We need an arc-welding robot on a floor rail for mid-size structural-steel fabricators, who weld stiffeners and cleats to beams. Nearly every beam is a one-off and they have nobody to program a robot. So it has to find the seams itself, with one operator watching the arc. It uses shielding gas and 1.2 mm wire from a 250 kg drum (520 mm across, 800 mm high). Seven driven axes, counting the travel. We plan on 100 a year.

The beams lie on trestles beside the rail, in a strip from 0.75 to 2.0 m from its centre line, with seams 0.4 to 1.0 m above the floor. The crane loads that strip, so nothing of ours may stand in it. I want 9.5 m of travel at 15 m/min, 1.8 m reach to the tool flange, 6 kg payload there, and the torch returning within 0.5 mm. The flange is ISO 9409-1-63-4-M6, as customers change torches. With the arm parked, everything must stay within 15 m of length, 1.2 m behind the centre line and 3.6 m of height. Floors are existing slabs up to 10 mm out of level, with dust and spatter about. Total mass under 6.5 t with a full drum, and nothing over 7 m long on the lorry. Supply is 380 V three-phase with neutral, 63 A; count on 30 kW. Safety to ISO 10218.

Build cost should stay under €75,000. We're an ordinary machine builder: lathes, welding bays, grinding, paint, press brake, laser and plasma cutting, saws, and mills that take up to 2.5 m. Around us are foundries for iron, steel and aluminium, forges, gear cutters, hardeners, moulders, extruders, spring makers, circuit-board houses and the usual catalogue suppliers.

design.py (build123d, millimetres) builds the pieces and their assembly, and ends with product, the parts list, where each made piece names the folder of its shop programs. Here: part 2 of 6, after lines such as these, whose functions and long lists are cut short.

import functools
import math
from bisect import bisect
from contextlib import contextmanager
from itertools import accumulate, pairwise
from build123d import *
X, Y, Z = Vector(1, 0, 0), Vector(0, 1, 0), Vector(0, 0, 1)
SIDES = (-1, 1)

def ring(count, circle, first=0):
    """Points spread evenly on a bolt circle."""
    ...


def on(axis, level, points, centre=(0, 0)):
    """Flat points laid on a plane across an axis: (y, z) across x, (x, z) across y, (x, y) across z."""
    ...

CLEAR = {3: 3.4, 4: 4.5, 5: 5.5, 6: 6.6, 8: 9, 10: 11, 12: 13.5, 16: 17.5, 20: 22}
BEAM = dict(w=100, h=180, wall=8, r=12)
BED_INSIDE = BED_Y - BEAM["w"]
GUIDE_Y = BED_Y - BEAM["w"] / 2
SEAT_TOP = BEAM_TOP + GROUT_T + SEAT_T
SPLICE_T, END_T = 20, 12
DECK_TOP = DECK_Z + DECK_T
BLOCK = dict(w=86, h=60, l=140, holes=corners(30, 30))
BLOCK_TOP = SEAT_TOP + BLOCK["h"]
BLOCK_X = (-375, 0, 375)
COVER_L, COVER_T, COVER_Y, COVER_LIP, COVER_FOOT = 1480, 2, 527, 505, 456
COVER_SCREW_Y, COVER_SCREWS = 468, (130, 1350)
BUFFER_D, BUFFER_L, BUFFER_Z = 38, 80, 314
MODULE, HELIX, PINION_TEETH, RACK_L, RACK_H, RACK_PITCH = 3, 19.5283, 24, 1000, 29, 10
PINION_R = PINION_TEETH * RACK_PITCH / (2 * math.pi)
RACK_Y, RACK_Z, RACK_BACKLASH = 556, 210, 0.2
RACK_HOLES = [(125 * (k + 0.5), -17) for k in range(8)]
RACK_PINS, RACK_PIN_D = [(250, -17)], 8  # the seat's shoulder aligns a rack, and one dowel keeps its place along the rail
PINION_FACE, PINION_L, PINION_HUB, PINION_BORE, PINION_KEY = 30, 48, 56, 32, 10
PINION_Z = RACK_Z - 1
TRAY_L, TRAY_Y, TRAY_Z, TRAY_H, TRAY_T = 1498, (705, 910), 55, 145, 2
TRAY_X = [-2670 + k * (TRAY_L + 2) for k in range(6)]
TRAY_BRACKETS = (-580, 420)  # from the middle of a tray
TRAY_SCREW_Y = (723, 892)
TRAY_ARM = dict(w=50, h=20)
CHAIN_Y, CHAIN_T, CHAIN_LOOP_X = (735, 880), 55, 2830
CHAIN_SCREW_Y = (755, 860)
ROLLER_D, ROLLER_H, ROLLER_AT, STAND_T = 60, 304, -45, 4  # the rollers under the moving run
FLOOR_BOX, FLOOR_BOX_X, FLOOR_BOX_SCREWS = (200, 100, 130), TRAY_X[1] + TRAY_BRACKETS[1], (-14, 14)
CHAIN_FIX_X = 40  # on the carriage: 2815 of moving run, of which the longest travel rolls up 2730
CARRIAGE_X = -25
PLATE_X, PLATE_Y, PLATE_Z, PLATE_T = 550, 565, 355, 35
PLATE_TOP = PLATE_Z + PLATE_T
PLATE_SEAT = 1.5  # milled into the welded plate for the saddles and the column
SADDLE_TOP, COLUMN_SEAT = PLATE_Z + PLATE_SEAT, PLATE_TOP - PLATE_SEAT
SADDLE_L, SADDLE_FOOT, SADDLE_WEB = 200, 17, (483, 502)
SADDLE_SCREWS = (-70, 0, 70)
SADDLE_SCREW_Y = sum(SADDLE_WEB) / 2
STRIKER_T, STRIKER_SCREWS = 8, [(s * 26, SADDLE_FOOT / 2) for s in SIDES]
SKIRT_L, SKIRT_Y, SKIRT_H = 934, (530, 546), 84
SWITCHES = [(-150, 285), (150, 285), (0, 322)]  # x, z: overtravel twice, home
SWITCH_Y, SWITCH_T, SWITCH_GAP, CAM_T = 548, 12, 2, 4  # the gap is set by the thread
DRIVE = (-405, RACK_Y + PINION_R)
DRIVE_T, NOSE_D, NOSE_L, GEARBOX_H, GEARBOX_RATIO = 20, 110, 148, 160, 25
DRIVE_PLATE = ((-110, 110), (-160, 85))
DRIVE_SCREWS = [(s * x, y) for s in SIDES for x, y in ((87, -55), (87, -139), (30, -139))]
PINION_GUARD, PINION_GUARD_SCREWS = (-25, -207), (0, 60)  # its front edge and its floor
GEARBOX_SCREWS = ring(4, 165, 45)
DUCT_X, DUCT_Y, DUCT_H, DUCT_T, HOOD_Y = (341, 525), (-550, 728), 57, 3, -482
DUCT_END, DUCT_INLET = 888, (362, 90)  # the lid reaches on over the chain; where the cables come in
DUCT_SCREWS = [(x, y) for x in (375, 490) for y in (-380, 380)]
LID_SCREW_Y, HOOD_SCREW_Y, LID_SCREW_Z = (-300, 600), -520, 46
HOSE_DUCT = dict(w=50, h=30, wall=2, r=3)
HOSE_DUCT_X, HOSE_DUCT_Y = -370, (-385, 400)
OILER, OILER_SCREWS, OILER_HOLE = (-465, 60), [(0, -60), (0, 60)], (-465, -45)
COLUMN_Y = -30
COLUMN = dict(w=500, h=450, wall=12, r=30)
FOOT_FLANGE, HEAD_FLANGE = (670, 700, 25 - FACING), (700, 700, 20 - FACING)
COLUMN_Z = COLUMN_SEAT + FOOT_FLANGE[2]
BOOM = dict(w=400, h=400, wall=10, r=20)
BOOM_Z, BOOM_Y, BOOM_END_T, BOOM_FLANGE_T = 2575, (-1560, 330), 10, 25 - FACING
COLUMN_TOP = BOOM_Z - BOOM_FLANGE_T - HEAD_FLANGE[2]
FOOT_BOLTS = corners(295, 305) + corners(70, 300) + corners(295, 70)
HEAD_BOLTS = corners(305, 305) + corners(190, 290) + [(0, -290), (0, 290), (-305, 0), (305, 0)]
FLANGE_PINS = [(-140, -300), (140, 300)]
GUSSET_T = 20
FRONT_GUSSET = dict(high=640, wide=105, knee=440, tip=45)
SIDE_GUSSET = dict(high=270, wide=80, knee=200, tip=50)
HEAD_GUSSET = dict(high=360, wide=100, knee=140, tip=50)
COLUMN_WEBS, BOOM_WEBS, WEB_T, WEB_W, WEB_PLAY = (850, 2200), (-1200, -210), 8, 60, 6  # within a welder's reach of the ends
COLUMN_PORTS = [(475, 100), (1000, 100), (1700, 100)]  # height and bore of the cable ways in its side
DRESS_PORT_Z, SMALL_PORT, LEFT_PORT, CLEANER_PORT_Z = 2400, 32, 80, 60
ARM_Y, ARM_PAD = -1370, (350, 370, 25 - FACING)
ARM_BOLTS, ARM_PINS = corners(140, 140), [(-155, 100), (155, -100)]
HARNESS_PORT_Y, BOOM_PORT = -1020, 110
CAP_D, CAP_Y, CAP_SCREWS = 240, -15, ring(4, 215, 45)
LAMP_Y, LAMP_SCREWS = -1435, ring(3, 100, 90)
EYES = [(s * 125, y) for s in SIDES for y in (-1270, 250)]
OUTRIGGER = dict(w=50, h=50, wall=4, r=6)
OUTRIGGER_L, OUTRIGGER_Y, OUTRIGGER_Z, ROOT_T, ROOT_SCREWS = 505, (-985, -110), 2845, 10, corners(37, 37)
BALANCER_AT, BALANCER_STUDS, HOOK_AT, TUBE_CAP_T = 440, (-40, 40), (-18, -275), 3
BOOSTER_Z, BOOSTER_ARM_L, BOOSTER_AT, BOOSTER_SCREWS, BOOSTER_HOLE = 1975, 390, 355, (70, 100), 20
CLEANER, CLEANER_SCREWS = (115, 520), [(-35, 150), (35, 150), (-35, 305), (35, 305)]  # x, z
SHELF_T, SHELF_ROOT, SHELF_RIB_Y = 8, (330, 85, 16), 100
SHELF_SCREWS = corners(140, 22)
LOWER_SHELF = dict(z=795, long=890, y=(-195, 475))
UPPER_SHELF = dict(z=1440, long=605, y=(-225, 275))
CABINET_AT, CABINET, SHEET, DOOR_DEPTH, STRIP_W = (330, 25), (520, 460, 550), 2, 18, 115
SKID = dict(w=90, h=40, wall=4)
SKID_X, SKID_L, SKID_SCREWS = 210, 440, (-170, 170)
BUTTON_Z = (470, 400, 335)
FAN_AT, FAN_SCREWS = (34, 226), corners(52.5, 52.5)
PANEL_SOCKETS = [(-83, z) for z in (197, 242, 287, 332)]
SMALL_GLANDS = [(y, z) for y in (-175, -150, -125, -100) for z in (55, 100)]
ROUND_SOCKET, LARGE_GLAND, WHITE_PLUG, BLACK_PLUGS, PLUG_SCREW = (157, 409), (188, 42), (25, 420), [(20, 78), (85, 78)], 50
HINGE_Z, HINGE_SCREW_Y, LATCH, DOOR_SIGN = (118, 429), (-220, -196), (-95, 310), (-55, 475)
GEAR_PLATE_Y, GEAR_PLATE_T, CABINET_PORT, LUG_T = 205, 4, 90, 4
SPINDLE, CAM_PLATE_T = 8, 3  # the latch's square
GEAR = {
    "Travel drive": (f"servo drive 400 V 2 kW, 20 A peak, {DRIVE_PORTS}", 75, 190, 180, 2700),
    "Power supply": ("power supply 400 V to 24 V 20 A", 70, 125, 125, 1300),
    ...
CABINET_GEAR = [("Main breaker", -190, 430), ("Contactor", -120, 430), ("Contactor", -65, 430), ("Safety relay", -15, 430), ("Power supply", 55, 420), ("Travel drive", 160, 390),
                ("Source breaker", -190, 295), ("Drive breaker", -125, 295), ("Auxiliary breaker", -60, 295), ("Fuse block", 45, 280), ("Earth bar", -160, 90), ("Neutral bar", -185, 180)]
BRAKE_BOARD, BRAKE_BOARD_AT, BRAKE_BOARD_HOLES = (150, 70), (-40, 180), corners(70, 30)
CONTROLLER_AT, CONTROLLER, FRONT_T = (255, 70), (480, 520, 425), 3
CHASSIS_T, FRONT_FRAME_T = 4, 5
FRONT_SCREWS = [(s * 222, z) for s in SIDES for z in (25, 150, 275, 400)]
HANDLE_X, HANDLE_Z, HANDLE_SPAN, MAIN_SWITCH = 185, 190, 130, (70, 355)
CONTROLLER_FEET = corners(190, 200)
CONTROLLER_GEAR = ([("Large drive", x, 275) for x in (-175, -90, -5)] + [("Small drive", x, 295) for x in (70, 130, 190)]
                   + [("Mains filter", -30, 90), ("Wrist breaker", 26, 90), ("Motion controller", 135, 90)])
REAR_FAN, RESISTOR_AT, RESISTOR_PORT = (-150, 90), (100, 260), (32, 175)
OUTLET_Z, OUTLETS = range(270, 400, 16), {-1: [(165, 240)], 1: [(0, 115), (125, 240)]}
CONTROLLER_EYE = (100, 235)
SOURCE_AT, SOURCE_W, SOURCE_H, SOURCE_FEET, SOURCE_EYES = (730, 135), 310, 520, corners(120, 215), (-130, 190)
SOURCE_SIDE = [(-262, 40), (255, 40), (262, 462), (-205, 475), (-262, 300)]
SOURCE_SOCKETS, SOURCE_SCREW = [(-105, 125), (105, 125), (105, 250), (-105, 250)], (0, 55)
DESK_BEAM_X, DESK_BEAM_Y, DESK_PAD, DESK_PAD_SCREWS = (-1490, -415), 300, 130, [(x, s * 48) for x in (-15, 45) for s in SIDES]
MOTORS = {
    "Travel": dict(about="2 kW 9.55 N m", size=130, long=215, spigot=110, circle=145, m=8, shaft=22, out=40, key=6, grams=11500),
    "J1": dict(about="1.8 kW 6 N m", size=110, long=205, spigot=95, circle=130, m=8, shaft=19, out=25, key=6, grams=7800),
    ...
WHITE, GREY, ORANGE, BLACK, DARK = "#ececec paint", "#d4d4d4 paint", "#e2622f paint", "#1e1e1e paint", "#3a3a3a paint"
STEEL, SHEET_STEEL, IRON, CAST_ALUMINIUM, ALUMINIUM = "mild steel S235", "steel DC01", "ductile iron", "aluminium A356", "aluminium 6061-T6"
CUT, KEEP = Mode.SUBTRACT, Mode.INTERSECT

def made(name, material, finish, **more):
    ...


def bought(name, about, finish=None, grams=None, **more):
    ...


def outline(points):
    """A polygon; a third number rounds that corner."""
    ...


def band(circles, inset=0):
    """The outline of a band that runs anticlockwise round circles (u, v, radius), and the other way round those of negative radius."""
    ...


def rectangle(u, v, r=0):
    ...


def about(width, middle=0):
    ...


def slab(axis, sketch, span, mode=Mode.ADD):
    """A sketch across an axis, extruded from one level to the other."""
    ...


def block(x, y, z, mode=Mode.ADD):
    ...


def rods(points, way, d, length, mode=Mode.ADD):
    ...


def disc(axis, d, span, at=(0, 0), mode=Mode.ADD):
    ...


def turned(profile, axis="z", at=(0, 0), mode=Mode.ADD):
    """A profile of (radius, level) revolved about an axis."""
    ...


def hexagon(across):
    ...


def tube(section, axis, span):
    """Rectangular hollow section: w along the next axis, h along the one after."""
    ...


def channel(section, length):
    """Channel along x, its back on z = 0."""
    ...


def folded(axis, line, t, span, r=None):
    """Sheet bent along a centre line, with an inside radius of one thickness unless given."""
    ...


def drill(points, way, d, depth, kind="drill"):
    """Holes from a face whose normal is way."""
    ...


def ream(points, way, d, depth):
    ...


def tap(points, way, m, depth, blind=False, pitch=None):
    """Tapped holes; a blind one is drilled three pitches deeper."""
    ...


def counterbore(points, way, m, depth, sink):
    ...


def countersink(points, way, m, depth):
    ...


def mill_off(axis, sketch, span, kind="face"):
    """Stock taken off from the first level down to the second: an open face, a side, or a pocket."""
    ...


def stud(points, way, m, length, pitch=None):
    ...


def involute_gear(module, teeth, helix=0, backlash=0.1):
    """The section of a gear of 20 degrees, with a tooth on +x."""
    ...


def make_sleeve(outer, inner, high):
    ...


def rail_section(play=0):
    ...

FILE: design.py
@bought("Runner block", "ball runner block size 45, low, with scrapers and grease port", "steel", 2300)
def make_runner_block():
    with BuildPart() as p:
        block(about(97), about(BLOCK["w"]), (9.5, BLOCK["h"]))
        block(about(BLOCK["l"]), about(BLOCK["w"] - 2), (9.5, BLOCK["h"] - 2))
        rods([(BLOCK["l"] / 2, 0, 49)], X, 9, 12)
        slab("x", rail_section(0.04), about(BLOCK["l"]), CUT)
        tap(on("z", BLOCK["h"], BLOCK["holes"]), Z, 12, 17)
    return p.part


@made("Guide cover", SHEET_STEEL, BLACK)
def make_guide_cover():
    t, high = COVER_T, DECK_TOP - SEAT_TOP
    with BuildPart() as p:
        folded("x", [(COVER_FOOT - COVER_Y, t / 2), (-t / 2, t / 2), (-t / 2, high - t / 2), (COVER_LIP - COVER_Y, high - t / 2)], t, (0, COVER_L))
        rods([(x, COVER_SCREW_Y - COVER_Y, 0) for x in COVER_SCREWS], Z, 6, t, CUT)
    return p.part


@made("Cover cap", STEEL, GREY)
def make_cover_cap():
    with BuildPart() as p:
        slab("x", rectangle((COVER_LIP - COVER_Y, 0), (0, DECK_TOP - SEAT_TOP), 2), about(4))
    return p.part


@made("Switch cam", STEEL, BLACK)
def make_switch_cam():
    with BuildPart() as p:
        slab("y", rectangle(about(120), about(20), 2), (0, CAM_T))
    return p.part


@bought("Buffer", "polyurethane end buffer 38 x 80 with M10 stud", "black rubber", 140)
def make_buffer():
    with BuildPart() as p:
        turned([(0, 0), (BUFFER_D / 2, 0), (BUFFER_D / 2, BUFFER_L, 3), (0, BUFFER_L)])
        stud([(0, 0, 0)], -Z, 10, END_T - 1)
    return p.part


RACK_SET = "helical rack set, module 3, hardened and ground: racks 29 x 29 x 1000 and a pinion of 24 teeth"


@bought("Rack", RACK_SET, "blackened steel")
def make_rack():
    """Only its teeth are hard. Its pin hole comes drilled 0.3 small, and is reamed together with the seat"""
    slant = math.radians(HELIX)
    flank, lean = math.tan(math.radians(20)) / math.cos(slant), math.tan(slant) * (RACK_H + 2)
    half = lambda y: RACK_PITCH / 4 + RACK_BACKLASH / 4 + y * flank
    root, above = -1.25 * MODULE, MODULE + 0.5
    gap = outline([(-half(root), root), (half(root), root), (half(above), above), (-half(above), above)])
    with BuildPart() as p:
        block((0, RACK_L), (MODULE - RACK_H, MODULE), (0, RACK_H))
        gaps = [gap.moved(Pos(x - lean / 2, 0, -1)).face() for x in range(0, RACK_L + 1, RACK_PITCH)]
        extrude(gaps, math.hypot(lean, RACK_H + 2), dir=Vector(lean, 0, RACK_H + 2).normalized(), mode=CUT)
        counterbore(on("z", RACK_H, RACK_HOLES), Z, 8, RACK_H, 9)
        ream(on("z", RACK_H, RACK_PINS), Z, RACK_PIN_D, RACK_H)
    return p.part


@made("Tray bracket", STEEL, WHITE)
def make_tray_bracket():
    with BuildPart() as p:
        block(about(TRAY_ARM["w"]), (0, TRAY_Y[1] - BED_INSIDE), about(TRAY_ARM["h"]))
        tap([(0, y - BED_INSIDE, TRAY_ARM["h"] / 2) for y in TRAY_SCREW_Y], Z, 6, TRAY_ARM["h"])
        tap([(x, TRAY_Y[1] - BED_INSIDE, 0) for x in FLOOR_BOX_SCREWS], Y, 6, 10, blind=True)
    return p.part


@made("Chain tray", "galvanised steel DX51D", "#9a9a9a paint")
def make_chain_tray():
    t, wide = TRAY_T, TRAY_Y[1] - TRAY_Y[0]
    holes = [(x, y) for x in TRAY_BRACKETS for y in TRAY_SCREW_Y]
    with BuildPart() as p:
        folded("x", [(t / 2, TRAY_H), (t / 2, t / 2), (wide - t / 2, t / 2), (wide - t / 2, TRAY_H)], t, about(TRAY_L))
        rods(on("z", 0, holes, (0, -TRAY_Y[0])), Z, 7, t, CUT)
    return p.part


CHAIN_Z, CHAIN_END_X, CHAIN_W = TRAY_Z + TRAY_T, CARRIAGE_X + CHAIN_FIX_X, CHAIN_Y[1] - CHAIN_Y[0]
CHAIN_R, CHAIN_START_X = (PLATE_TOP - CHAIN_Z) / 2, TRAY_X[2] + TRAY_BRACKETS[0]
# It carries itself and 3 kg/m over 3.2 m. Left of the loop's last place two rollers take the moving run, so that its longest free span is 3150
CHAIN = "enclosed energy chain 145 x 55 with end brackets and two support rollers; its links roll from the lying run into the moving run"
ROLLERS = [(CHAIN_START_X, CHAIN_Z + 4), (TRAY_X[0] + TRAY_BRACKETS[1], CHAIN_Z)]  # x, and what the stand's feet lie on


def make_chain_run(end_x, end_z, screws, bend):
    with BuildPart() as p:
        for wall, mode in ((0, Mode.ADD), (4, CUT)):
            half, across = CHAIN_T / 2 - wall, (2 * wall, CHAIN_W - 2 * wall)
            block((end_x + 20, CHAIN_LOOP_X), across, about(2 * half, end_z + CHAIN_T / 2), mode)
            if bend:
                section = rectangle(across, about(2 * half, end_z + CHAIN_T / 2)).moved(Plane.YZ.offset(CHAIN_LOOP_X).location)
                revolve(section, Axis((CHAIN_LOOP_X, 0, CHAIN_R + CHAIN_T / 2), Y), 180, mode=mode)
        block(about(40, end_x), (min(0, screws[0] - CHAIN_Y[0] - 8), max(CHAIN_W, screws[1] - CHAIN_Y[0] + 8)), (end_z, end_z + 4))
        rods([(end_x, y - CHAIN_Y[0], end_z) for y in screws], Z, CLEAR[6], 4, CUT)
    return p.part


bought("Chain lying run", CHAIN, "#3c3c3c plastic", 6400, material="PA6")(lambda: make_chain_run(CHAIN_START_X, 0, TRAY_SCREW_Y, False))
bought("Chain moving run", CHAIN, "#3c3c3c plastic", 6400, material="PA6")(lambda: make_chain_run(CHAIN_END_X, 2 * CHAIN_R, CHAIN_SCREW_Y, True))


@bought("Chain roller", CHAIN, "zinc steel", 1900)
def make_chain_roller():
    """Roller and stand are drawn as one"""
    middle, axle = sum(TRAY_SCREW_Y) / 2, (ROLLER_AT, ROLLER_H - ROLLER_D / 2)
    inside = TRAY_SCREW_Y[1] + 8 - middle
    with BuildPart() as p:
        for s in SIDES:
            slab("y", outline([(-20, 0), (20, 0), (axle[0] + 20, axle[1] + 15, 10), (axle[0] - 20, axle[1] + 15, 10)]), about(STAND_T, middle + s * (inside + STAND_T / 2)))
            block(about(40), (middle + s * (CHAIN_W / 2 + 2), middle + s * inside), (0, STAND_T))
        disc("y", 12, about(2 * inside, middle), axle)
        disc("y", ROLLER_D, about(2 * inside - 4, middle), axle)
        drill([(0, y, STAND_T) for y in TRAY_SCREW_Y], Z, CLEAR[6], STAND_T)
    return p.part


STOP_HEAD = [(15, 0), (15, 16), (20, 18), (20, 30, 8)]
FLOOR_BOX_UNIT = "terminal box 380 V 63 A with a socket for the cell's guards and outer stops, and an emergency stop button of two opening contacts"


@bought("Floor box", FLOOR_BOX_UNIT, GREY, 2400)
def make_floor_box():
    long, deep, high = FLOOR_BOX
    with BuildPart() as p:
        block(about(TRAY_ARM["w"]), (0, 6), (-TRAY_ARM["h"] / 2, high))
        slab("z", rectangle(about(long), (6, 6 + deep), 6), (15, 15 + high))
        rods([(-long / 2, 6 + deep / 2, z) for z in (50, 110)], -X, 32, 24)  # mains gland and guard socket
        drill([(x, 6, 0) for x in FLOOR_BOX_SCREWS], Y, CLEAR[6], 6)
    return p.part


@bought("Floor stop", FLOOR_BOX_UNIT, "#d02020 plastic", 80)
def make_floor_stop():
    with BuildPart() as p:
        turned([(0, 0), *STOP_HEAD, (0, STOP_HEAD[-1][1])])
    return p.part


# ======== The carriage and its drive

SADDLE_POINTS = [(x + dx, s * SADDLE_SCREW_Y) for x in BLOCK_X for dx in SADDLE_SCREWS for s in SIDES]
SADDLE_SINK = 11
DESK_PADS = [(DESK_BEAM_X[1] - DESK_PAD / 2, s * DESK_BEAM_Y) for s in SIDES]


@made("Saddle", "structural steel S355", "blackened steel")
def make_saddle():
    web, high = [y - GUIDE_Y for y in SADDLE_WEB], SADDLE_TOP - BLOCK_TOP
    with BuildPart() as p:
        block(about(SADDLE_L), (-BEAM["w"] / 2, web[1]), (0, high))
        mill_off("z", rectangle(about(SADDLE_L + 40), (-BEAM["w"] / 2 - 12, web[0])), (high, SADDLE_FOOT), "pocket")
        countersink(on("z", SADDLE_FOOT, BLOCK["holes"]), Z, 12, SADDLE_FOOT)
        tap([(x, SADDLE_SCREW_Y - GUIDE_Y, high) for x in SADDLE_SCREWS], Z, 10, 20, blind=True)
        for s in SIDES:
            tap(on("x", s * SADDLE_L / 2, STRIKER_SCREWS), X * s, 6, 14, blind=True)
    return p.part


@made("Striker", STEEL, "zinc steel")
def make_striker():
    """On the end of a saddle, it takes the buffer's whole face."""
    with BuildPart() as p:
        slab("x", rectangle(about(74), (BUFFER_Z - BUFFER_D / 2 - BLOCK_TOP, SADDLE_FOOT), 3), (0, STRIKER_T))
        countersink(on("x", STRIKER_T, STRIKER_SCREWS), X, 6, STRIKER_T)
    return p.part


@made("Carriage plate", STEEL, GREY)
def make_carriage_plate():
    with BuildPart() as p:
        slab("z", rectangle((-PLATE_X, PLATE_X), (-PLATE_Y, PLATE_Y), 5), (-PLATE_T, 0))
        disc("z", NOSE_D + 10, (-PLATE_T, 0), DRIVE, CUT)
        for s in SIDES:
            mill_off("z", rectangle(about(2 * BLOCK_X[-1] + SADDLE_L + 24), about(30, s * SADDLE_SCREW_Y), 11), (-PLATE_T, PLATE_SEAT - PLATE_T), "pocket")
        mill_off("z", rectangle(about(FOOT_FLANGE[0] + 6), about(FOOT_FLANGE[1] + 6, COLUMN_Y), 11), (0, -PLATE_SEAT), "pocket")
        counterbore(on("z", 0, SADDLE_POINTS), Z, 10, PLATE_T - PLATE_SEAT, SADDLE_SINK)  # their play lets the saddles find the guides' gauge
        tap(on("z", -PLATE_SEAT, FOOT_BOLTS, (0, COLUMN_Y)), Z, 20, PLATE_T - PLATE_SEAT)
        ream(on("z", -PLATE_SEAT, FLANGE_PINS, (0, COLUMN_Y)), Z, 16, 16)
        tap(on("z", 0, DRIVE_SCREWS, DRIVE), Z, 16, PLATE_T)
        tap([point for pad in DESK_PADS for point in on("z", 0, DESK_PAD_SCREWS, pad)], Z, 12, PLATE_T)
        drill([(*OILER_HOLE, 0)], Z, 25, PLATE_T)  # grease lines
        tap(on("z", 0, DUCT_SCREWS) + on("z", 0, OILER_SCREWS, OILER), Z, 6, 14, blind=True)
    return p.part


@made("Skirt", STEEL, WHITE)
def make_skirt():
    with BuildPart() as p:
        block(about(SKIRT_L), about(SKIRT_Y[1] - SKIRT_Y[0]), (-SKIRT_H, 0))
        for s in SIDES:
            tap([(s * SKIRT_L / 2, 0, -60)], X * s, 8, 16, blind=True)
    return p.part


@made("Skirt tab", STEEL, WHITE)
def make_skirt_tab():
    with BuildPart() as p:
        slab("x", rectangle((-18, 8), (-26, 58), 3), about(8))
        drill([(4, 0, 0)], X, CLEAR[8], 8)
    return p.part


@made("Switch bracket", STEEL, GREY)
def make_switch_bracket():
    with BuildPart() as p:
        slab("y", outline([(-180, 0), (-180, -90, 8), (180, -90, 8), (180, 0)]), (0, SWITCH_T))
        tap([(x, SWITCH_T, z - PLATE_Z) for x, z in SWITCHES], Y, 12, SWITCH_T, pitch=1)
    return p.part


@bought("Limit switch", "inductive switch M12 x 1, 24 V, range 4 mm, with lock nut", "steel", 40)
def make_limit_switch():
    with BuildPart() as p:
        slab("z", hexagon(17), (0, 4))
        disc("z", 11, (4, 36))
        stud([(0, 0, 0)], -Z, 12, SWITCH_Y + SWITCH_T - COVER_Y - CAM_T - SWITCH_GAP, 1)
    return p.part


@made("Drive plate", STEEL, GREY)
def make_drive_plate():
    with BuildPart() as p:
        slab("z", rectangle(*DRIVE_PLATE, 5), (0, DRIVE_T))
        ream([(0, 0, DRIVE_T)], Z, NOSE_D, DRIVE_T)
        drill(on("z", DRIVE_T, DRIVE_SCREWS), Z, 19, DRIVE_T)  # room to set the mesh
        tap(on("z", DRIVE_T, GEARBOX_SCREWS), Z, 10, DRIVE_T)
        for s, x in zip(SIDES, DRIVE_PLATE[0]):
            tap([(x, y, DRIVE_T / 2) for y in PINION_GUARD_SCREWS], X * s, 5, 10, blind=True)
    return p.part


BRUSH_AT = (0, DRIVE_PLATE[1][1], PINION_Z + PINION_FACE / 2 - PLATE_TOP)


@made("Pinion guard", SHEET_STEEL, GREY)
def make_pinion_guard():
    t, (front, floor) = SHEET, PINION_GUARD
    side, back = DRIVE_PLATE[0][1] + t / 2, DRIVE_PLATE[1][1] + t / 2
    with BuildPart() as p:
        folded("z", [(-side, front), (-side, back), (side, back), (side, front)], t, (floor + 2 * t, DRIVE_T))
        folded("x", [(back, 0), (back, floor), (front, floor)], t, about(2 * side - 3 * t - 1))
        rods([(-2 * side, y, DRIVE_T / 2) for y in PINION_GUARD_SCREWS], X, 6, 4 * side, CUT)
        rods([BRUSH_AT], Y, 12.5, t, CUT)
    return p.part


@bought("Grease brush", "lubricating brush for gear teeth, M12 x 1.5", "brass", 30)
def make_grease_brush():
    with BuildPart() as p:
        slab("z", hexagon(17), (0, 8))
        disc("z", 16, (8, BRUSH_AT[1] - PINION_R - MODULE - 0.3))  # the bristles reach into the teeth
        stud([(0, 0, 0)], -Z, 12, 8, 1.5)
    return p.part


GEARBOX = f"planetary gearbox size 140, {GEARBOX_RATIO}:1, with extended output bearing"
SHAFT_SHOULDER = PINION_Z + PINION_L - PLATE_TOP - DRIVE_T


@bought("Gearbox case", GEARBOX, GREY, 11000)
def make_gearbox_case():
    motor = MOTORS["Travel"]
    with BuildPart() as p:
        turned([(25.05, -NOSE_L), (NOSE_D / 2 - 3, -NOSE_L), (NOSE_D / 2 - 0.02, 3 - NOSE_L), (NOSE_D / 2 - 0.02, 0), (57.5, 0), (57.5, GEARBOX_H), (20, GEARBOX_H), (20, 112), (46, 112), (46, 59.9), (25.05, 59.9)])
        slab("z", rectangle(about(140), about(140), 10), (0, 14))
        slab("z", outline([(u, v, 10) for u, v in ring(4, 130 * math.sqrt(2))]), (GEARBOX_H - 20, GEARBOX_H))
        disc("z", 50.1, (0, 14), mode=CUT)
        disc("z", 40, (GEARBOX_H - 20, GEARBOX_H), mode=CUT)
        disc("z", motor["spigot"], (GEARBOX_H - 6, GEARBOX_H), mode=CUT)
        drill(on("z", 14, GEARBOX_SCREWS), Z, CLEAR[10], 14)
        tap(on("z", GEARBOX_H, ring(4, motor["circle"])), Z, motor["m"], 20)
    return p.part


@bought("Gearbox output", GEARBOX, "steel", 5500)
def make_gearbox_output():
    end = SHAFT_SHOULDER - PINION_L + 1
    with BuildPart() as p:
        turned([(0, end), (PINION_BORE / 2 - 1, end), (PINION_BORE / 2 - 0.01, end + 1), (PINION_BORE / 2 - 0.01, SHAFT_SHOULDER), (25, SHAFT_SHOULDER), (25, 60), (45, 60), (45, 110.7), (0, 110.7)])
        block((0, PINION_BORE / 2 + 3), about(PINION_KEY - 0.02), (end + 4, SHAFT_SHOULDER - 3))  # key DIN 6885 10 x 8
        disc("z", 20, (100, 111), mode=CUT)
        tap([(0, 0, end)], -Z, 12, 28)
    return p.part


@bought("Pinion", RACK_SET, "steel")
def make_pinion():
    twist = math.degrees(PINION_FACE * math.tan(math.radians(HELIX)) / PINION_R)
    with BuildPart() as p:
        add(Solid.extrude_linear_with_rotation(involute_gear(MODULE, PINION_TEETH, HELIX, RACK_BACKLASH).face(), (0, 0, 0), (0, 0, PINION_FACE), twist))
        disc("z", PINION_HUB, (PINION_FACE, PINION_L))
        disc("z", PINION_BORE, (0, PINION_L), mode=CUT)
        block((0, PINION_BORE / 2 + 3.3), about(PINION_KEY), (0, PINION_L), CUT)
    return p.part


@made("Pinion washer", STEEL, "zinc steel")
def make_pinion_washer():
    return make_sleeve(46, CLEAR[12], 6)


DUCT_W, DUCT_NOTCHES = DUCT_X[1] - DUCT_X[0], [about(110, COLUMN_Y), about(DUCT_INLET[1], DUCT_INLET[0])]


@made("Cable duct", SHEET_STEEL, GREY)
def make_cable_duct():
    t, wall = DUCT_T, DUCT_W / 2 - DUCT_T / 2
    with BuildPart() as p:
        folded("y", [(-wall, DUCT_H), (-wall, t / 2), (wall, t / 2), (wall, DUCT_H)], t, DUCT_Y)
        slab("x", rectangle((-475, -405), (16, DUCT_H + 10), 4), (0, DUCT_W), CUT)
        for notch in DUCT_NOTCHES:
            slab("x", rectangle(notch, (16, DUCT_H + 10), 4), (-DUCT_W, 0), CUT)
        rods(on("z", 0, DUCT_SCREWS, (-sum(DUCT_X) / 2, 0)), Z, 7, t, CUT)
        rods([(-DUCT_W, y, LID_SCREW_Z) for y in (HOOD_SCREW_Y, *LID_SCREW_Y)], X, 6, 2 * DUCT_W, CUT)
    return p.part


@made("Duct lid", SHEET_STEEL, GREY)
def make_duct_lid():
    t, wall = DUCT_T, DUCT_W / 2 + DUCT_T / 2 + 0.1
    top = DUCT_H + 1.5 * t
    with BuildPart() as p:
        folded("y", [(-wall, 38), (-wall, top), (wall, top), (wall, 38)], t, (HOOD_Y + 1, DUCT_Y[1]))
        folded("x", [(DUCT_Y[1] - 10, top), (DUCT_END, top), (DUCT_END, 0)], t, about(DUCT_W - 2 * t))
        for notch in DUCT_NOTCHES:
            block((-DUCT_W, t - DUCT_W / 2), notch, (0, 2 * top), CUT)
        for s in SIDES:
            drill([(s * (wall + t / 2), y, LID_SCREW_Z) for y in LID_SCREW_Y], X * s, 6, t)
    return p.part


@made("Duct hood", SHEET_STEEL, WHITE)
def make_duct_hood():
    t, wall = DUCT_T, DUCT_W / 2 + DUCT_T / 2 + 0.1
    top, front = DUCT_H + 1.5 * t, DUCT_Y[0] - 2 * t
    with BuildPart() as p:
        folded("y", [(-wall, 0.5), (-wall, top), (wall, top), (wall, 0.5)], t, (front + 1.5 * t, HOOD_Y))
        folded("x", [(front, 0.5), (front, top), (HOOD_Y, top)], t, about(2 * wall - 3 * t))
        for s in SIDES:
            drill([(s * (wall + t / 2), HOOD_SCREW_Y, LID_SCREW_Z)], X * s, 6, t)
    return p.part


@made("Chain bracket", STEEL, GREY)
def make_chain_bracket():
    with BuildPart() as p:
        block((-60, 20), (PLATE_Y, CHAIN_Y[1]), (-20, 0))
        tap([(0, y, 0) for y in CHAIN_SCREW_Y], Z, 6, 20)
    return p.part


@made("Hose duct", STEEL, GREY)
def make_hose_duct():
    with BuildPart() as p:
        tube(HOSE_DUCT, "y", (0, HOSE_DUCT_Y[1] - HOSE_DUCT_Y[0]))
    return p.part


@bought("Lubricator", "electric grease lubricator 24 V 8 W with seven-way manifold", "#d8d8d0 plastic", 2600)
def make_lubricator():
    with BuildPart() as p:
        slab("z", rectangle(about(80), about(145), 6), (0, 6))
        slab("z", rectangle(about(80), about(95), 6), (6, 80))
        turned([(0, 80), (38, 80), (38, 190, 10), (0, 190)])
        drill(on("z", 6, OILER_SCREWS), Z, CLEAR[6], 6)
    return p.part


# ======== Column and boom

COLUMN_SIDE, COLUMN_FACE, BOOM_PORTS = COLUMN["w"] / 2, COLUMN["h"] / 2, (0, HARNESS_PORT_Y)


def shelf_root_z(shelf):
    return shelf["z"] - SHELF_T - SHELF_ROOT[1] / 2


@made("Column", STEEL, GREY)
def make_column():
    wall = COLUMN["wall"]
    with BuildPart() as p:
        tube(COLUMN, "z", (0, COLUMN_TOP - COLUMN_Z))
        for z, d in COLUMN_PORTS:
            drill([(COLUMN_SIDE, 0, z - COLUMN_Z)], X, d, wall)
        drill([(-COLUMN_SIDE, 0, COLUMN_PORTS[0][0] - COLUMN_Z)], -X, LEFT_PORT, wall)
        drill([(CLEANER[0], -COLUMN_FACE, CLEANER[1] + CLEANER_PORT_Z - COLUMN_Z)], -Y, SMALL_PORT, wall)
        drill([(0, COLUMN_FACE, DRESS_PORT_Z - COLUMN_Z)], Y, LEFT_PORT, wall)
        for shelf in (LOWER_SHELF, UPPER_SHELF):
            tap(on("x", COLUMN_SIDE, SHELF_SCREWS, (0, shelf_root_z(shelf) - COLUMN_Z)), X, 12, wall)
        tap(on("y", COLUMN_FACE, ROOT_SCREWS, (0, BOOSTER_Z - COLUMN_Z)), Y, 8, wall)
        tap(on("y", -COLUMN_FACE, CLEANER_SCREWS, (CLEANER[0], CLEANER[1] - COLUMN_Z)), -Y, 8, wall)
    return p.part


def flange_plate(size, opening):
    slab("z", rectangle(about(size[0]), about(size[1]), 8), (0, size[2]))
    disc("z", opening, (0, size[2]), mode=CUT)

@made("Foot flange", STEEL, GREY)
def make_foot_flange():
    t = FOOT_FLANGE[2]
    with BuildPart() as p:
        flange_plate(FOOT_FLANGE, 300)
        drill(on("z", t, FOOT_BOLTS), Z, CLEAR[20], t)
        ream(on("z", t, FLANGE_PINS), Z, 16, t)
    return p.part


@made("Head flange", STEEL, WHITE)
def make_head_flange():
    t = HEAD_FLANGE[2]
    with BuildPart() as p:
        flange_plate(HEAD_FLANGE, 300)
        drill(on("z", t, HEAD_BOLTS), Z, CLEAR[20], t)
        ream(on("z", t, FLANGE_PINS), Z, 16, 11)  # blind, so that the dowels can't drop
    return p.part


@made("Boom flange", STEEL, WHITE)
def make_boom_flange():
    t = BOOM_FLANGE_T
    with BuildPart() as p:
        flange_plate((*HEAD_FLANGE[:2], t), 240)
        tap(on("z", 0, HEAD_BOLTS), -Z, 20, t)
        ream(on("z", 0, FLANGE_PINS), -Z, 16, t)
    return p.part


def make_gusset(size):
    """Stands on z = 0, with its back on x = 0; the corner is clipped for the seam behind it."""
    high, wide, knee, tip = size.values()
    with BuildPart() as p:
        slab("y", outline([(12, 0), (wide, 0), (wide, knee, 60), (tip, high, 10), (0, high), (0, 12)]), about(GUSSET_T))
        disc("y", 36, about(GUSSET_T), (wide / 2 - 3, 75), CUT)
    return p.part


@made("Front gusset", STEEL, GREY)
def make_front_gusset():
    return make_gusset(FRONT_GUSSET)


@made("Side gusset", STEEL, GREY)
def make_side_gusset():
    return make_gusset(SIDE_GUSSET)


@made("Head gusset", STEEL, GREY)
def make_head_gusset():
    return make_gusset(HEAD_GUSSET)


def make_web(section):
    """One of two angles that are pushed into opposite corners of the tube as rolled, and lap at their ends. Notches clear its corners and its seam."""
    u, v = (section[side] / 2 - section["wall"] for side in "wh")
    clip, (a, b) = section["r"], (WEB_PLAY - u, WEB_PLAY - v)
    with BuildPart() as p:
        slab("z", outline([(u, v - clip), (u - clip, v), (a + clip, v), (a, v - clip), (a, v - WEB_W), (u - WEB_W, v - WEB_W, 70), (u - WEB_W, b), (u - clip, b), (u, b + clip)]), (0, WEB_T))
        rods([(u, 0, 0), (0, v, 0)], Z, 24, WEB_T, CUT)
    return p.part


@made("Column diaphragm", STEEL, GREY)
def make_column_diaphragm():
    return make_web(COLUMN)


@made("Boom diaphragm", STEEL, WHITE)
def make_boom_diaphragm():
    return make_web(BOOM)


@made("Boom", STEEL, WHITE)
def make_boom():
    top, wall = BOOM["w"] / 2, BOOM["wall"]
    with BuildPart() as p:
        tube(BOOM, "y", BOOM_Y)
        drill([(0, y, -top) for y in BOOM_PORTS], -Z, BOOM_PORT, wall)
        drill([(0, CAP_Y, top)], Z, BOOM_PORT, wall)
        drill([(0, LAMP_Y, top)], Z, 36, wall)
        tap(on("z", top, CAP_SCREWS, (0, CAP_Y)) + on("z", top, LAMP_SCREWS, (0, LAMP_Y)), Z, 5, wall)
        drill(on("z", top, EYES), Z, CLEAR[12], wall)
        for y in OUTRIGGER_Y:
            tap(on("x", top, ROOT_SCREWS, (y, OUTRIGGER_Z - BOOM_Z - top)), X, 8, wall)
    return p.part


@made("Boom end", STEEL, WHITE)
def make_boom_end():
    with BuildPart() as p:
        slab("y", rectangle(about(BOOM["w"]), about(BOOM["h"]), BOOM["r"]), about(BOOM_END_T))
    return p.part


@made("Arm pad", STEEL, WHITE)
def make_arm_pad():
    t = ARM_PAD[2]
    with BuildPart() as p:
        flange_plate(ARM_PAD, 130)
        tap(on("z", 0, ARM_BOLTS), -Z, 16, t)
        ream(on("z", 0, [(v, u) for u, v in ARM_PINS]), -Z, 10, 15)
    return p.part


@made("Boom cap", SHEET_STEEL, ORANGE)
def make_boom_cap():
    with BuildPart() as p:
        disc("z", CAP_D, (0, 3))
        rods(on("z", 0, CAP_SCREWS), Z, 6, 3, CUT)
    return p.part


@made("Lamp plate", STEEL, "#8a8a8a paint")
def make_lamp_plate():
    with BuildPart() as p:
        disc("z", 130, (0, 8))
        drill(on("z", 8, LAMP_SCREWS), Z, CLEAR[5], 8)
        tap([(0, 0, 8)], Z, 16, 8, pitch=1.5)
    return p.part


LAMP = "signal lamp on a pole, green LED, 24 V 2 W"


@bought("Lamp pole", LAMP, "#e6e6e6 plastic", 160)
def make_lamp_pole():
    with BuildPart() as p:
        turned([(0, 0), (24, 0), (24, 8), (9, 40), (9, 125), (20, 135), (20, 148), (0, 148)])
        stud([(0, 0, 0)], -Z, 16, 18, 1.5)
    return p.part


@bought("Lamp lens", LAMP, "#b4e6a0 plastic", 60)
def make_lamp_lens():
    with BuildPart() as p:
        turned([(0, 148), (20, 148), (20, 236, 5), (0, 236)])
    return p.part


@bought("Lifting eye", "eye bolt M12 x 22, 340 kg", "#e0e0e0 paint", 170)
def make_lifting_eye():
    with BuildPart() as p:
        turned([(0, 0), (15, 0), (15, 4), (9, 10), (0, 10)])
        with Locations(Plane((0, 0, 28), z_dir=(1, -1, 0))):
            Torus(21, 6)
        stud([(0, 0, 0)], -Z, 12, 22)
    return p.part


@made("Warning sign", "aluminium 5052-H32", "#f0cc20 paint")
def make_warning_sign():
    with BuildPart() as p:
        slab("y", outline([(-195, 0, 10), (195, 0, 10), (0, 338, 10)]), (-1, 0))
    return p.part


@made("Root plate", STEEL, WHITE)
def make_root_plate():
    with BuildPart() as p:
        slab("x", rectangle(about(100), about(100), 6), (0, ROOT_T))
        drill(on("x", ROOT_T, ROOT_SCREWS), X, CLEAR[8], ROOT_T)
    return p.part


@made("Outrigger", STEEL, WHITE)
def make_outrigger():
    with BuildPart() as p:
        tube(OUTRIGGER, "x", (0, OUTRIGGER_L))
        drill([(BALANCER_AT + x, 0, -OUTRIGGER["h"] / 2) for x in BALANCER_STUDS], -Z, CLEAR[8], OUTRIGGER["wall"])
    return p.part


@made("Outrigger cap", STEEL, WHITE)
def make_outrigger_cap():
    with BuildPart() as p:
        slab("x", rectangle(about(OUTRIGGER["w"]), about(OUTRIGGER["h"]), OUTRIGGER["r"]), (0, TUBE_CAP_T))
    return p.part


@made("Booster arm", STEEL, "#6a6a6a paint")
def make_booster_arm():
    with BuildPart() as p:
        tube(OUTRIGGER, "x", (0, BOOSTER_ARM_L))
        for s in SIDES:
            drill([(BOOSTER_AT, 0, s * OUTRIGGER["h"] / 2)], Z * s, BOOSTER_HOLE, OUTRIGGER["wall"])
        drill([(BOOSTER_AT - x, 0, OUTRIGGER["h"] / 2) for x in BOOSTER_SCREWS], Z, CLEAR[6], OUTRIGGER["wall"])
    return p.part


BALANCER = "spring balancer 3 to 5 kg with two hanger bolts, 1.5 m of rope and a hook"
BALANCER_DRUM, BALANCER_Z = [(0, -26), (44, -26, 8), (55, -13, 6), (55, 13, 6), (44, 26, 8), (0, 26)], -105


@bought("Balancer", BALANCER, "#2c2c2c plastic", 1500)
def make_balancer():
    with BuildPart() as p:
        turned(BALANCER_DRUM, "y", (0, BALANCER_Z))
        disc("z", 10, (-205, -150), (HOOK_AT[0], 0))
        turned([(0, -222), (11, -222, 8), (11, -198, 8), (0, -198)], at=(HOOK_AT[0], 0))
    return p.part


@bought("Balancer hangers", BALANCER, "zinc steel")
def make_balancer_hanger():
    with BuildPart() as p:
        stud([(0, 0, 0)], Z, 8, 12)
        disc("z", 18, (-5, 0))
        with Locations(Plane((0, 0, -19), z_dir=X)):
            Torus(13, 4)
        disc("z", 8, (-76, -31))
        turned(BALANCER_DRUM, "y", (BALANCER_STUDS[1], BALANCER_Z), CUT)
    return p.part


@bought("Balancer hook", BALANCER, "zinc steel")
def make_balancer_hook():
    loop = [(*HOOK_AT, 15), (HOOK_AT[0], -250, 10)]
    with BuildPart() as p:
        disc("z", 6, (-243, -222), (HOOK_AT[0], 0))
        slab("y", band(loop), about(6))
        slab("y", band(loop, 5), about(6), CUT)
    return p.part


@bought("Wire booster", "auxiliary wire feeder 24 V 40 W for drum wire, with start and speed inputs", "#6e6e6e paint", 3200)
def make_wire_booster():
    with BuildPart() as p:
        slab("z", rectangle((-115, 35), about(50), 5), (0, 6))
        slab("z", rectangle((-45, 45), about(80), 8), (6, 150))
        turned([(0, 0), (42, 0), (42, 95, 8), (0, 95)], "y", (-20, 70))
        block((15, 60), (-75, -40), (75, 150))
        rods([(35, -75, 95), (35, -75, 130)], -Y, 22, 14)
        rods([(-25, 0, 158)], Y, 24, 85)
        turned([(0, 150), (18, 150), (18, 185), (11, 190), (11, 215), (20, 220), (20, 262), (9, 275), (0, 275)])
        disc("z", 12, (0, 275), mode=CUT)
        drill([(-x, 0, 6) for x in BOOSTER_SCREWS], Z, CLEAR[6], 6)
    return p.part


@bought("Torch cleaner", "torch cleaning station with reamer, wire cutter and sprayer, air 6 bar, 24 V", "#6aa5dc paint", 14000)
def make_torch_cleaner():
    with BuildPart() as p:
        slab("x", outline([(0, 0), (-95, 0), (-95, 355, 12), (-20, 355, 20), (0, 335)]), about(124))
        slab("x", outline([(-12, 125), (-12, 325), (-60, 325), (-60, 125)]), (-46, -24), CUT)
        slab("x", outline([(-12, 125), (-12, 325), (-60, 325), (-60, 125)]), (24, 46), CUT)
        slab("z", rectangle((-30, 58), (-140, -90), 6), (200, 300))
        rods([(15, -118, 300)], Z, 56, 62)
        rods([(15, -118, 340)], Z, 26, 22, CUT)
        block((-55, 20), (-195, -90), (260, 320))
        slab("y", outline([(-45, 115, 20), (50, 115, 6), (50, 305, 6), (-45, 305, 25), (-90, 250, 30), (-90, 170, 30)]), (-262, -185))
        block((10, 35), (-262, -240), (270, 305), CUT)
        slab("z", rectangle(about(150), (-205, -80), 6), (-4, 0))
        extrude(rectangle(about(150), (-205, -80), 16).moved(Pos(0, 0, -4)), 72, dir=-Z, taper=10)
        extrude(rectangle(about(144), (-202, -98), 16), 72, dir=-Z, taper=10, mode=CUT)
        rods(on("y", -12, CLEANER_SCREWS), -Y, 16, 260, CUT)
        rods([(0, 0, CLEANER_PORT_Z)], -Y, SMALL_PORT + 6, 2, CUT)  # air and signal inlet
        drill(on("y", -12, CLEANER_SCREWS), -Y, CLEAR[8], 12)
    return p.part


# ======== Shelves, cabinets and welding source


@made("Shelf root", STEEL, GREY)
def make_shelf_root():
    with BuildPart() as p:
        block((0, SHELF_ROOT[2]), about(SHELF_ROOT[0]), about(SHELF_ROOT[1]))
        drill(on("x", SHELF_ROOT[2], SHELF_SCREWS), X, CLEAR[12], SHELF_ROOT[2])
    return p.part


def make_rib(shelf):
    start, end = SHELF_ROOT[2], shelf["long"] - 30
    with BuildPart() as p:
        slab("y", outline([(start, 0), (start, -SHELF_ROOT[1]), (0.55 * end, -SHELF_ROOT[1], 600), (end, -25), (end, 0)]), about(12))
        disc("y", 40, about(12), (0.35 * end, -SHELF_ROOT[1] / 2), CUT)
    return p.part


@made("Lower rib", STEEL, GREY)
def make_lower_rib():
    return make_rib(LOWER_SHELF)


@made("Upper rib", STEEL, GREY)
def make_upper_rib():
    return make_rib(UPPER_SHELF)


@made("Lower shelf", STEEL, GREY)
def make_lower_shelf():
    with BuildPart() as p:
        slab("z", rectangle((0, LOWER_SHELF["long"]), LOWER_SHELF["y"], 5), (-SHELF_T, 0))
        drill(on("z", 0, SOURCE_FEET, SOURCE_AT), Z, CLEAR[8], SHELF_T)
        tap(on("z", 0, CONTROLLER_FEET, CONTROLLER_AT), Z, 8, SHELF_T)
    return p.part


SKID_POINTS = [(s * (SKID_X + 22), y) for s in SIDES for y in SKID_SCREWS]


@made("Upper shelf", STEEL, GREY)
def make_upper_shelf():
    with BuildPart() as p:
        slab("z", rectangle((0, UPPER_SHELF["long"]), UPPER_SHELF["y"], 5), (-SHELF_T, 0))
        drill(on("z", 0, SKID_POINTS, CABINET_AT), Z, CLEAR[8], SHELF_T)
    return p.part


CABINET_SIDE, CABINET_REAR = CABINET[0] / 2, CABINET[1] / 2
CABINET_MOUTH = DOOR_DEPTH - CABINET_REAR
PLUG_POINTS = [(y, z + s * PLUG_SCREW) for y, z in BLACK_PLUGS for s in SIDES] + [(WHITE_PLUG[0] + s * PLUG_SCREW, WHITE_PLUG[1]) for s in SIDES]
SHELL_NUTS = [(FAN_AT[0] + y, FAN_AT[1] + z) for y, z in FAN_SCREWS] + PLUG_POINTS + [(HINGE_SCREW_Y[1], z) for z in HINGE_Z]
CABINET_INLET = (-CABINET_SIDE, -CABINET_AT[1], COLUMN_PORTS[2][0] - UPPER_SHELF["z"] - SKID["w"])


@made("Cabinet shell", SHEET_STEEL, "#dcdcdc paint")
def make_cabinet_shell():
    t = SHEET
    side, rear, wall = CABINET_SIDE - t / 2, CABINET_REAR - t / 2, CABINET_SIDE - t
    with BuildPart() as p:
        folded("z", [(-side, CABINET_MOUTH), (-side, rear), (side, rear), (side, CABINET_MOUTH)], t, (t, CABINET[2] - t))
        for d, points in ((22.5, PANEL_SOCKETS + [ROUND_SOCKET, LARGE_GLAND]), (12.5, SMALL_GLANDS), (115, [FAN_AT]), (32, BLACK_PLUGS + [WHITE_PLUG]), (CLEAR[4], SHELL_NUTS)):
            rods(on("x", wall, points), X, d, t, CUT)
        rods([CABINET_INLET], X, CABINET_PORT, t, CUT)
        for z in range(400, 500, 16):  # air outlet
            slab("x", rectangle((20, 160), (z, z + 6), 2.5), (-CABINET_SIDE, -wall), CUT)
    return p.part


@made("Cabinet deck", SHEET_STEEL, "#dcdcdc paint")
def make_cabinet_deck():
    with BuildPart() as p:
        slab("z", outline([(-CABINET_SIDE, CABINET_MOUTH), (CABINET_SIDE, CABINET_MOUTH), (CABINET_SIDE, CABINET_REAR, 2 * SHEET), (-CABINET_SIDE, CABINET_REAR, 2 * SHEET)]), (0, SHEET))
    return p.part


@made("Cabinet skid", STEEL, GREY)
def make_cabinet_skid():
    with BuildPart() as p:
        channel(SKID, SKID_L)
        drill([(SKID_L / 2 + x, -SKID["w"] / 2, 22) for x in SKID_SCREWS], -Y, CLEAR[8], SKID["wall"])
    return p.part


def front_pan(x, depth):
    """A panel of the cabinet's front with its four edges folded back."""
    t, high = SHEET, CABINET[2]
    face, back = t / 2 - CABINET_REAR, depth - CABINET_REAR
    folded("z", [(x[0] + t / 2, back), (x[0] + t / 2, face), (x[1] - t / 2, face), (x[1] - t / 2, back)], t, (2 * t, high - 2 * t))
    folded("x", [(back, t / 2), (face, t / 2), (face, high - t / 2), (back, high - t / 2)], t, (x[0] + 2 * t, x[1] - 2 * t))


@made("Button strip", SHEET_STEEL, "#dcdcdc paint")
def make_button_strip():
    with BuildPart() as p:
        front_pan((-CABINET_SIDE, STRIP_W - CABINET_SIDE), DOOR_DEPTH)
        rods([(STRIP_W / 2 - CABINET_SIDE, -CABINET_REAR, z) for z in BUTTON_Z], Y, 22.5, SHEET, CUT)
    return p.part


@made("Cabinet door", SHEET_STEEL, "#dcdcdc paint")
def make_cabinet_door():
    with BuildPart() as p:
        front_pan((STRIP_W + 3 - CABINET_SIDE, CABINET_SIDE), DOOR_DEPTH - 1)
        rods(on("y", -CABINET_REAR, [LATCH]), Y, 22.5, SHEET, CUT)
        drill([(CABINET_SIDE, HINGE_SCREW_Y[0], z) for z in HINGE_Z], X, CLEAR[4], SHEET)
    return p.part


@made("Door sign", "aluminium 5052-H32", "#e6c428 paint")
def make_door_sign():
    with BuildPart() as p:
        slab("y", rectangle(about(170), about(125), 4), (-1, 0))
    return p.part


def gear_lugs(name, x=0, z=0):
    return [(x, z + s * (GEAR[name][2] / 2 + 7)) for s in SIDES]


@made("Gear plate", "galvanised steel DX51D", "zinc steel")
def make_gear_plate():
    t, back = GEAR_PLATE_T, CABINET_REAR - SHEET - GEAR_PLATE_Y
    with BuildPart() as p:
        folded("z", [(-235, back), (-235, t / 2), (235, t / 2), (235, back)], t, (40, 520))
        tap([point for name, x, z in CABINET_GEAR for point in on("y", 0, gear_lugs(name, x, z))], -Y, 4, t)
        tap(on("y", 0, BRAKE_BOARD_HOLES, BRAKE_BOARD_AT), -Y, 3, t)
    return p.part


def make_gear(name):
    """A unit for a cabinet: it hangs on y = 0 by two lugs, with its terminals in front."""
    _, wide, high, deep, _ = GEAR[name]
    with BuildPart() as p:
        slab("y", rectangle(about(wide), about(high), 2), (-deep, 0))
        block(about(16), (-LUG_T, 0), about(high + 26))
        for s in SIDES:
            block(about(wide - 8), (-deep - 8, -deep), about(14, s * 0.3 * high))
        drill(on("y", -LUG_T, gear_lugs(name)), -Y, CLEAR[4], LUG_T)
    return p.part


for unit, (description, *_, grams) in GEAR.items():
    bought(unit, description, "#f0c020 plastic" if unit == "Safety relay" else "#4a4d52 plastic", grams)(functools.partial(make_gear, unit))


def make_board(size, holes, pegs=()):
    with BuildPart() as p:
        slab("z", rectangle(about(size[0]), about(size[1])), (0, 1.6))
        rods(on("z", 0, holes), Z, 3.2, 1.6, CUT)
        if pegs:
            rods(on("z", 0, pegs), Z, 2.64, 1.6, CUT)
    return p.part


@made("Brake board", "FR4", "#1f6b3a plastic")
def make_brake_board():
    return make_board(BRAKE_BOARD, BRAKE_BOARD_HOLES)


@bought("Board spacer", "hexagon spacer M3 x 10, male and female", "brass", 2)
def make_board_spacer():
    with BuildPart() as p:
        slab("z", hexagon(5.5), (0, 10))
        stud([(0, 0, 0)], -Z, 3, 6)
        tap([(0, 0, 10)], Z, 3, 7)
    return p.part


def make_panel_part(profile, m=22, back=14):
    """A round part that stands on a panel, with its thread through it."""
    with BuildPart() as p:
        turned([(0, 0), *profile, (0, profile[-1][1])])
        stud([(0, 0, 0)], -Z, m, back, 1.5)
    return p.part


bought("Push button", "push button 22 mm, 24 V, with lamp", "#b4b4b4 plastic", 45)(lambda: make_panel_part([(19, 0), (19, 8), (14, 10), (14, 16, 3)]))
bought("Mode switch", "key selector switch 22 mm, 24 V", "#151515 plastic", 70)(lambda: make_panel_part([(24, 0), (24, 10), (20, 14), (20, 32, 5)]))
bought("Stop button", "emergency stop button 22 mm, two opening contacts, 24 V", "#d02020 plastic", 80)(lambda: make_panel_part(STOP_HEAD))
bought("Main switch", "rotary supply disconnector 4-pole 63 A, for padlocks", "#e2e2e2 plastic", 380)(lambda: make_panel_part([(34, 0), (34, 8), (24, 12), (22, 34, 5)]))
bought("Panel socket", "round panel socket M22 with cap", "#9c9c9c plastic", 35)(lambda: make_panel_part([(17, 0), (17, 5), (13, 5), (13, 20, 2)]))
bought("Pendant socket", "pendant socket with dummy plug", "#e2e2e2 plastic", 90)(lambda: make_panel_part([(32, 0), (32, 6), (24, 8), (24, 36, 4)]))
bought("Large gland", "cable gland M22 with blanking plug", "#8c8c8c plastic", 30)(lambda: make_panel_part([(18, 0), (18, 8), (14, 8), (14, 14), (17, 14), (17, 36, 6)]))
bought("Small gland", "cable gland M12 with blanking plug", "#a8a8a8 plastic", 6)(lambda: make_panel_part([(9, 0), (9, 4), (7, 4), (7, 14, 2)], 12, 8))


LATCH_UNIT = "quarter-turn cabinet latch with a flush handle, a detent and a key lock"


def latch_lug(r, sweep):
    """The sector by which the latch stops its spindle."""
    return outline([(0, 0), *[ring(1, 2 * r, turn)[0] for turn in range(0, sweep + 1, 10)]])


@bought("Door latch", LATCH_UNIT, "#b8b8b8 plastic", 90)
def make_door_latch():
    with BuildPart() as p:
        slab("z", rectangle(about(30), about(125), 6), (0, 6))
        stud([(0, 0, 0)], -Z, 22, DOOR_DEPTH - 2, 1.5)
        disc("z", 12.1, (-DOOR_DEPTH, 6), mode=CUT)
        slab("z", latch_lug(9.1, 120), (0.9, 4.1), CUT)
    return p.part


@bought("Latch handle", LATCH_UNIT, "#b8b8b8 paint", 45)
def make_latch_handle():
    end = -DOOR_DEPTH - CAM_PLATE_T + 0.2
    with BuildPart() as p:
        slab("z", rectangle(about(18), (-52, 35), 4), (6.05, 9))
        disc("z", 12, (-DOOR_DEPTH, 7))
        disc("z", 15, (9, 11))  # lock cylinder
        block(about(2), about(9), (8, 11), CUT)
        slab("z", latch_lug(9, 30), (1, 4))
        block(about(SPINDLE), about(SPINDLE), (end, -DOOR_DEPTH))
        tap([(0, 0, end)], -Z, 5, 10)
    return p.part


@made("Latch cam", SHEET_STEEL, "zinc steel")
def make_latch_cam():
    with BuildPart() as p:
        slab("z", band([(-54, 0, 7), (0, 0, 11)]), (0, CAM_PLATE_T))
        block(about(SPINDLE + 0.2), about(SPINDLE + 0.2), (0, CAM_PLATE_T), CUT)
    return p.part


HINGE, HINGE_PIN = "screw-on cabinet hinge, 180 degrees", (6, sum(HINGE_SCREW_Y) / 2)


def make_hinge_leaf(side):
    """The leaf on the shell (1) has the pin and the outer knuckles, the leaf on the door (-1) the middle one."""
    middle, screw_y = HINGE_PIN[1], HINGE_SCREW_Y[side > 0]
    with BuildPart() as p:
        slab("x", rectangle(sorted((middle + side * 6, middle + side * 20)), about(56), 2), (0, 4))
        for span in [(-28, -14.1), (14.1, 28)] if side > 0 else [about(28)]:
            block((0.5, 4), (middle, middle + side * 8), span)
            disc("z", 11, span, HINGE_PIN)
        if side > 0:
            disc("z", 5, about(56), HINGE_PIN)
        else:
            disc("z", 5.1, about(56), HINGE_PIN, CUT)
        drill([(4, screw_y, 0)], X, CLEAR[4], 4)
    return p.part


bought("Hinge shell leaf", HINGE, "#ececec paint", 35)(lambda: make_hinge_leaf(1))
bought("Hinge door leaf", HINGE, "#ececec paint", 25)(lambda: make_hinge_leaf(-1))


@bought("Cabinet fan", "filter fan 120 mm, 24 V 6 W, with finger guard", "#e4e4e4 plastic", 330)
def make_cabinet_fan():
    with BuildPart() as p:
        slab("z", rectangle(about(135), about(135), 14), (0, 10))
        disc("z", 112, (0, 10), mode=CUT)
        for d in (92, 64):
            turned([(d / 2 - 3, 6), (d / 2, 6), (d / 2, 10), (d / 2 - 3, 10)])
        for turn in (45, -45):
            with Locations(Pos(0, 0, 6) * Rot(0, 0, turn)):
                Box(120, 8, 8)
        disc("z", 40, (-25, 10))
        with Locations(Pos(0, 0, -12)), PolarLocations(36, 7):
            Box(36, 20, 2, rotation=(35, 0, 0))
        drill(on("z", 10, FAN_SCREWS), Z, CLEAR[4], 10)
    return p.part


def make_heavy_plug(high):
    with BuildPart() as p:
        slab("z", rectangle(about(46), about(2 * PLUG_SCREW + 16), 6), (0, 4))
        slab("y", outline([(-21, 4), (21, 4), (21, high, 8), (-21, high, 8)]), about(86))
        block(about(52), about(60), (12, 20))
        disc("z", 30, (high, high + 14))
        drill([(0, s * PLUG_SCREW, 4) for s in SIDES], Z, CLEAR[4], 4)
    return p.part


bought("Power plug", "heavy-duty connector 6-pole 35 A with hood", "#4a4a4a paint", 420)(lambda: make_heavy_plug(55))
bought("Signal plug", "heavy-duty connector 24-pole with cap", "#ececec paint", 260)(lambda: make_heavy_plug(24))

CONTROLLER_SIDE, CONTROLLER_REAR = CONTROLLER[0] / 2, CONTROLLER[1] / 2
CONTROLLER_INLET = (-CONTROLLER_SIDE, -CONTROLLER_AT[1], COLUMN_PORTS[1][0] - LOWER_SHELF["z"])


@made("Controller hood", SHEET_STEEL, GREY)
def make_controller_hood():
    t, side, top = SHEET, CONTROLLER_SIDE - SHEET / 2, CONTROLLER[2] - SHEET / 2
    with BuildPart() as p:
        folded("y", [(-side, 0), (-side, top), (side, top), (side, 0)], t, (FRONT_T - CONTROLLER_REAR, CONTROLLER_REAR))
        rods([CONTROLLER_INLET], X, CABINET_PORT, t, CUT)
        for s, spans in OUTLETS.items():
            slab("x", Sketch([rectangle(y, (z, z + 8), 3.5).face() for y in spans for z in OUTLET_Z]), (s * CONTROLLER_SIDE, s * (CONTROLLER_SIDE - t)), CUT)
        rods([(*CONTROLLER_EYE, CONTROLLER[2])], -Z, CLEAR[8], t, CUT)
    return p.part


@made("Controller chassis", SHEET_STEEL, GREY)
def make_controller_chassis():
    t, rear = CHASSIS_T, CONTROLLER_REAR - CHASSIS_T
    with BuildPart() as p:
        folded("x", [(FRONT_T + FRONT_FRAME_T - CONTROLLER_REAR, t / 2), (rear + t / 2, t / 2), (rear + t / 2, CONTROLLER[2] - 2 * SHEET)], t, about(CONTROLLER[0] - 2 * SHEET))
        rods(on("z", 0, CONTROLLER_FEET), Z, CLEAR[8], t, CUT)
        rods(on("y", rear, [REAR_FAN]), Y, 115, t, CUT)
        rods(on("y", rear, [RESISTOR_PORT]), Y, 20, t, CUT)
        tap([point for name, x, z in CONTROLLER_GEAR + [("Braking resistor", *RESISTOR_AT)] for point in on("y", rear, gear_lugs(name, x, z))] + on("y", rear, FAN_SCREWS, REAR_FAN), -Y, 4, t)
    return p.part


@made("Controller frame", SHEET_STEEL, GREY)
def make_controller_frame():
    side, top = CONTROLLER_SIDE - SHEET, CONTROLLER[2] - SHEET
    with BuildPart() as p:
        slab("y", outline([(-side, 0), (side, 0), (side, top, SHEET), (-side, top, SHEET)]), (0, FRONT_FRAME_T))
        slab("y", rectangle((24 - side, side - 24), (10, top - 10), 6), (0, FRONT_FRAME_T), CUT)
        tap(on("y", 0, FRONT_SCREWS), -Y, 5, FRONT_FRAME_T)
    return p.part


HANDLE_POINTS = [(a * HANDLE_X, HANDLE_Z + b * HANDLE_SPAN / 2) for a in SIDES for b in SIDES]


@made("Controller front", SHEET_STEEL, GREY)
def make_controller_front():
    with BuildPart() as p:
        slab("y", rectangle(about(CONTROLLER[0]), (1, CONTROLLER[2]), 4), (0, FRONT_T))
        rods(on("y", 0, FRONT_SCREWS + HANDLE_POINTS), Y, 6, FRONT_T, CUT)
        rods(on("y", 0, [MAIN_SWITCH]), Y, 22.5, FRONT_T, CUT)
    return p.part


@bought("Controller handle", "bow handle 130 mm, M5", GREY, 90)
def make_controller_handle():
    with BuildPart() as p:
        with BuildLine(Plane.YZ) as bow:
            FilletPolyline((0, -HANDLE_SPAN / 2), (-32, -HANDLE_SPAN / 2), (-32, HANDLE_SPAN / 2), (0, HANDLE_SPAN / 2), radius=14)
        with BuildSketch(bow.line ^ 0):
            Circle(5)
        sweep()
        tap([(0, 0, s * HANDLE_SPAN / 2) for s in SIDES], Y, 5, 12)
    return p.part


SOURCE = "pulsed arc welding source 380 V 24 kVA, 60 to 500 A, CANopen"


@bought("Welding source", SOURCE, "#e8302a paint", 49000)
def make_welding_source():
    half = SOURCE_W / 2
    with BuildPart() as p:
        slab("x", outline([(-285, 40), (275, 40), (285, SOURCE_H - 40), (255, SOURCE_H, 10), (-210, SOURCE_H, 10), (-290, 305, 10)]), about(SOURCE_W))
        slab("y", outline([(-half, 0), (half, 0), (half, SOURCE_H - 43), (half - 45, SOURCE_H), (45 - half, SOURCE_H), (-half, SOURCE_H - 43)]), about(600), KEEP)
        slab("z", outline([(25 - half, -292), (half - 25, -292), (half, -266), (half, 266), (half - 25, 292), (25 - half, 292), (-half, 266), (-half, -266)]), (0, SOURCE_H), KEEP)
        for s in SIDES:
            slab("x", outline(SOURCE_SIDE), (s * half, s * (half - 3)), CUT)
        for x, y in SOURCE_FEET:
            slab("z", rectangle(about(60, x), about(80, y), 8), (0, 40))
        for z in range(62, 270, 22):  # air grille
            for x in (-52, 4):
                block((x, x + 48), (-295, -278), (z, z + 12), CUT)
        rods(on("y", -295, SOURCE_SOCKETS), Y, 60, 17, CUT)
        add(make_source_display(), mode=CUT)
        tap(on("z", 0, SOURCE_FEET), -Z, 8, 20)
        tap([(0, y, SOURCE_H) for y in SOURCE_EYES], Z, 10, 17)
    return p.part
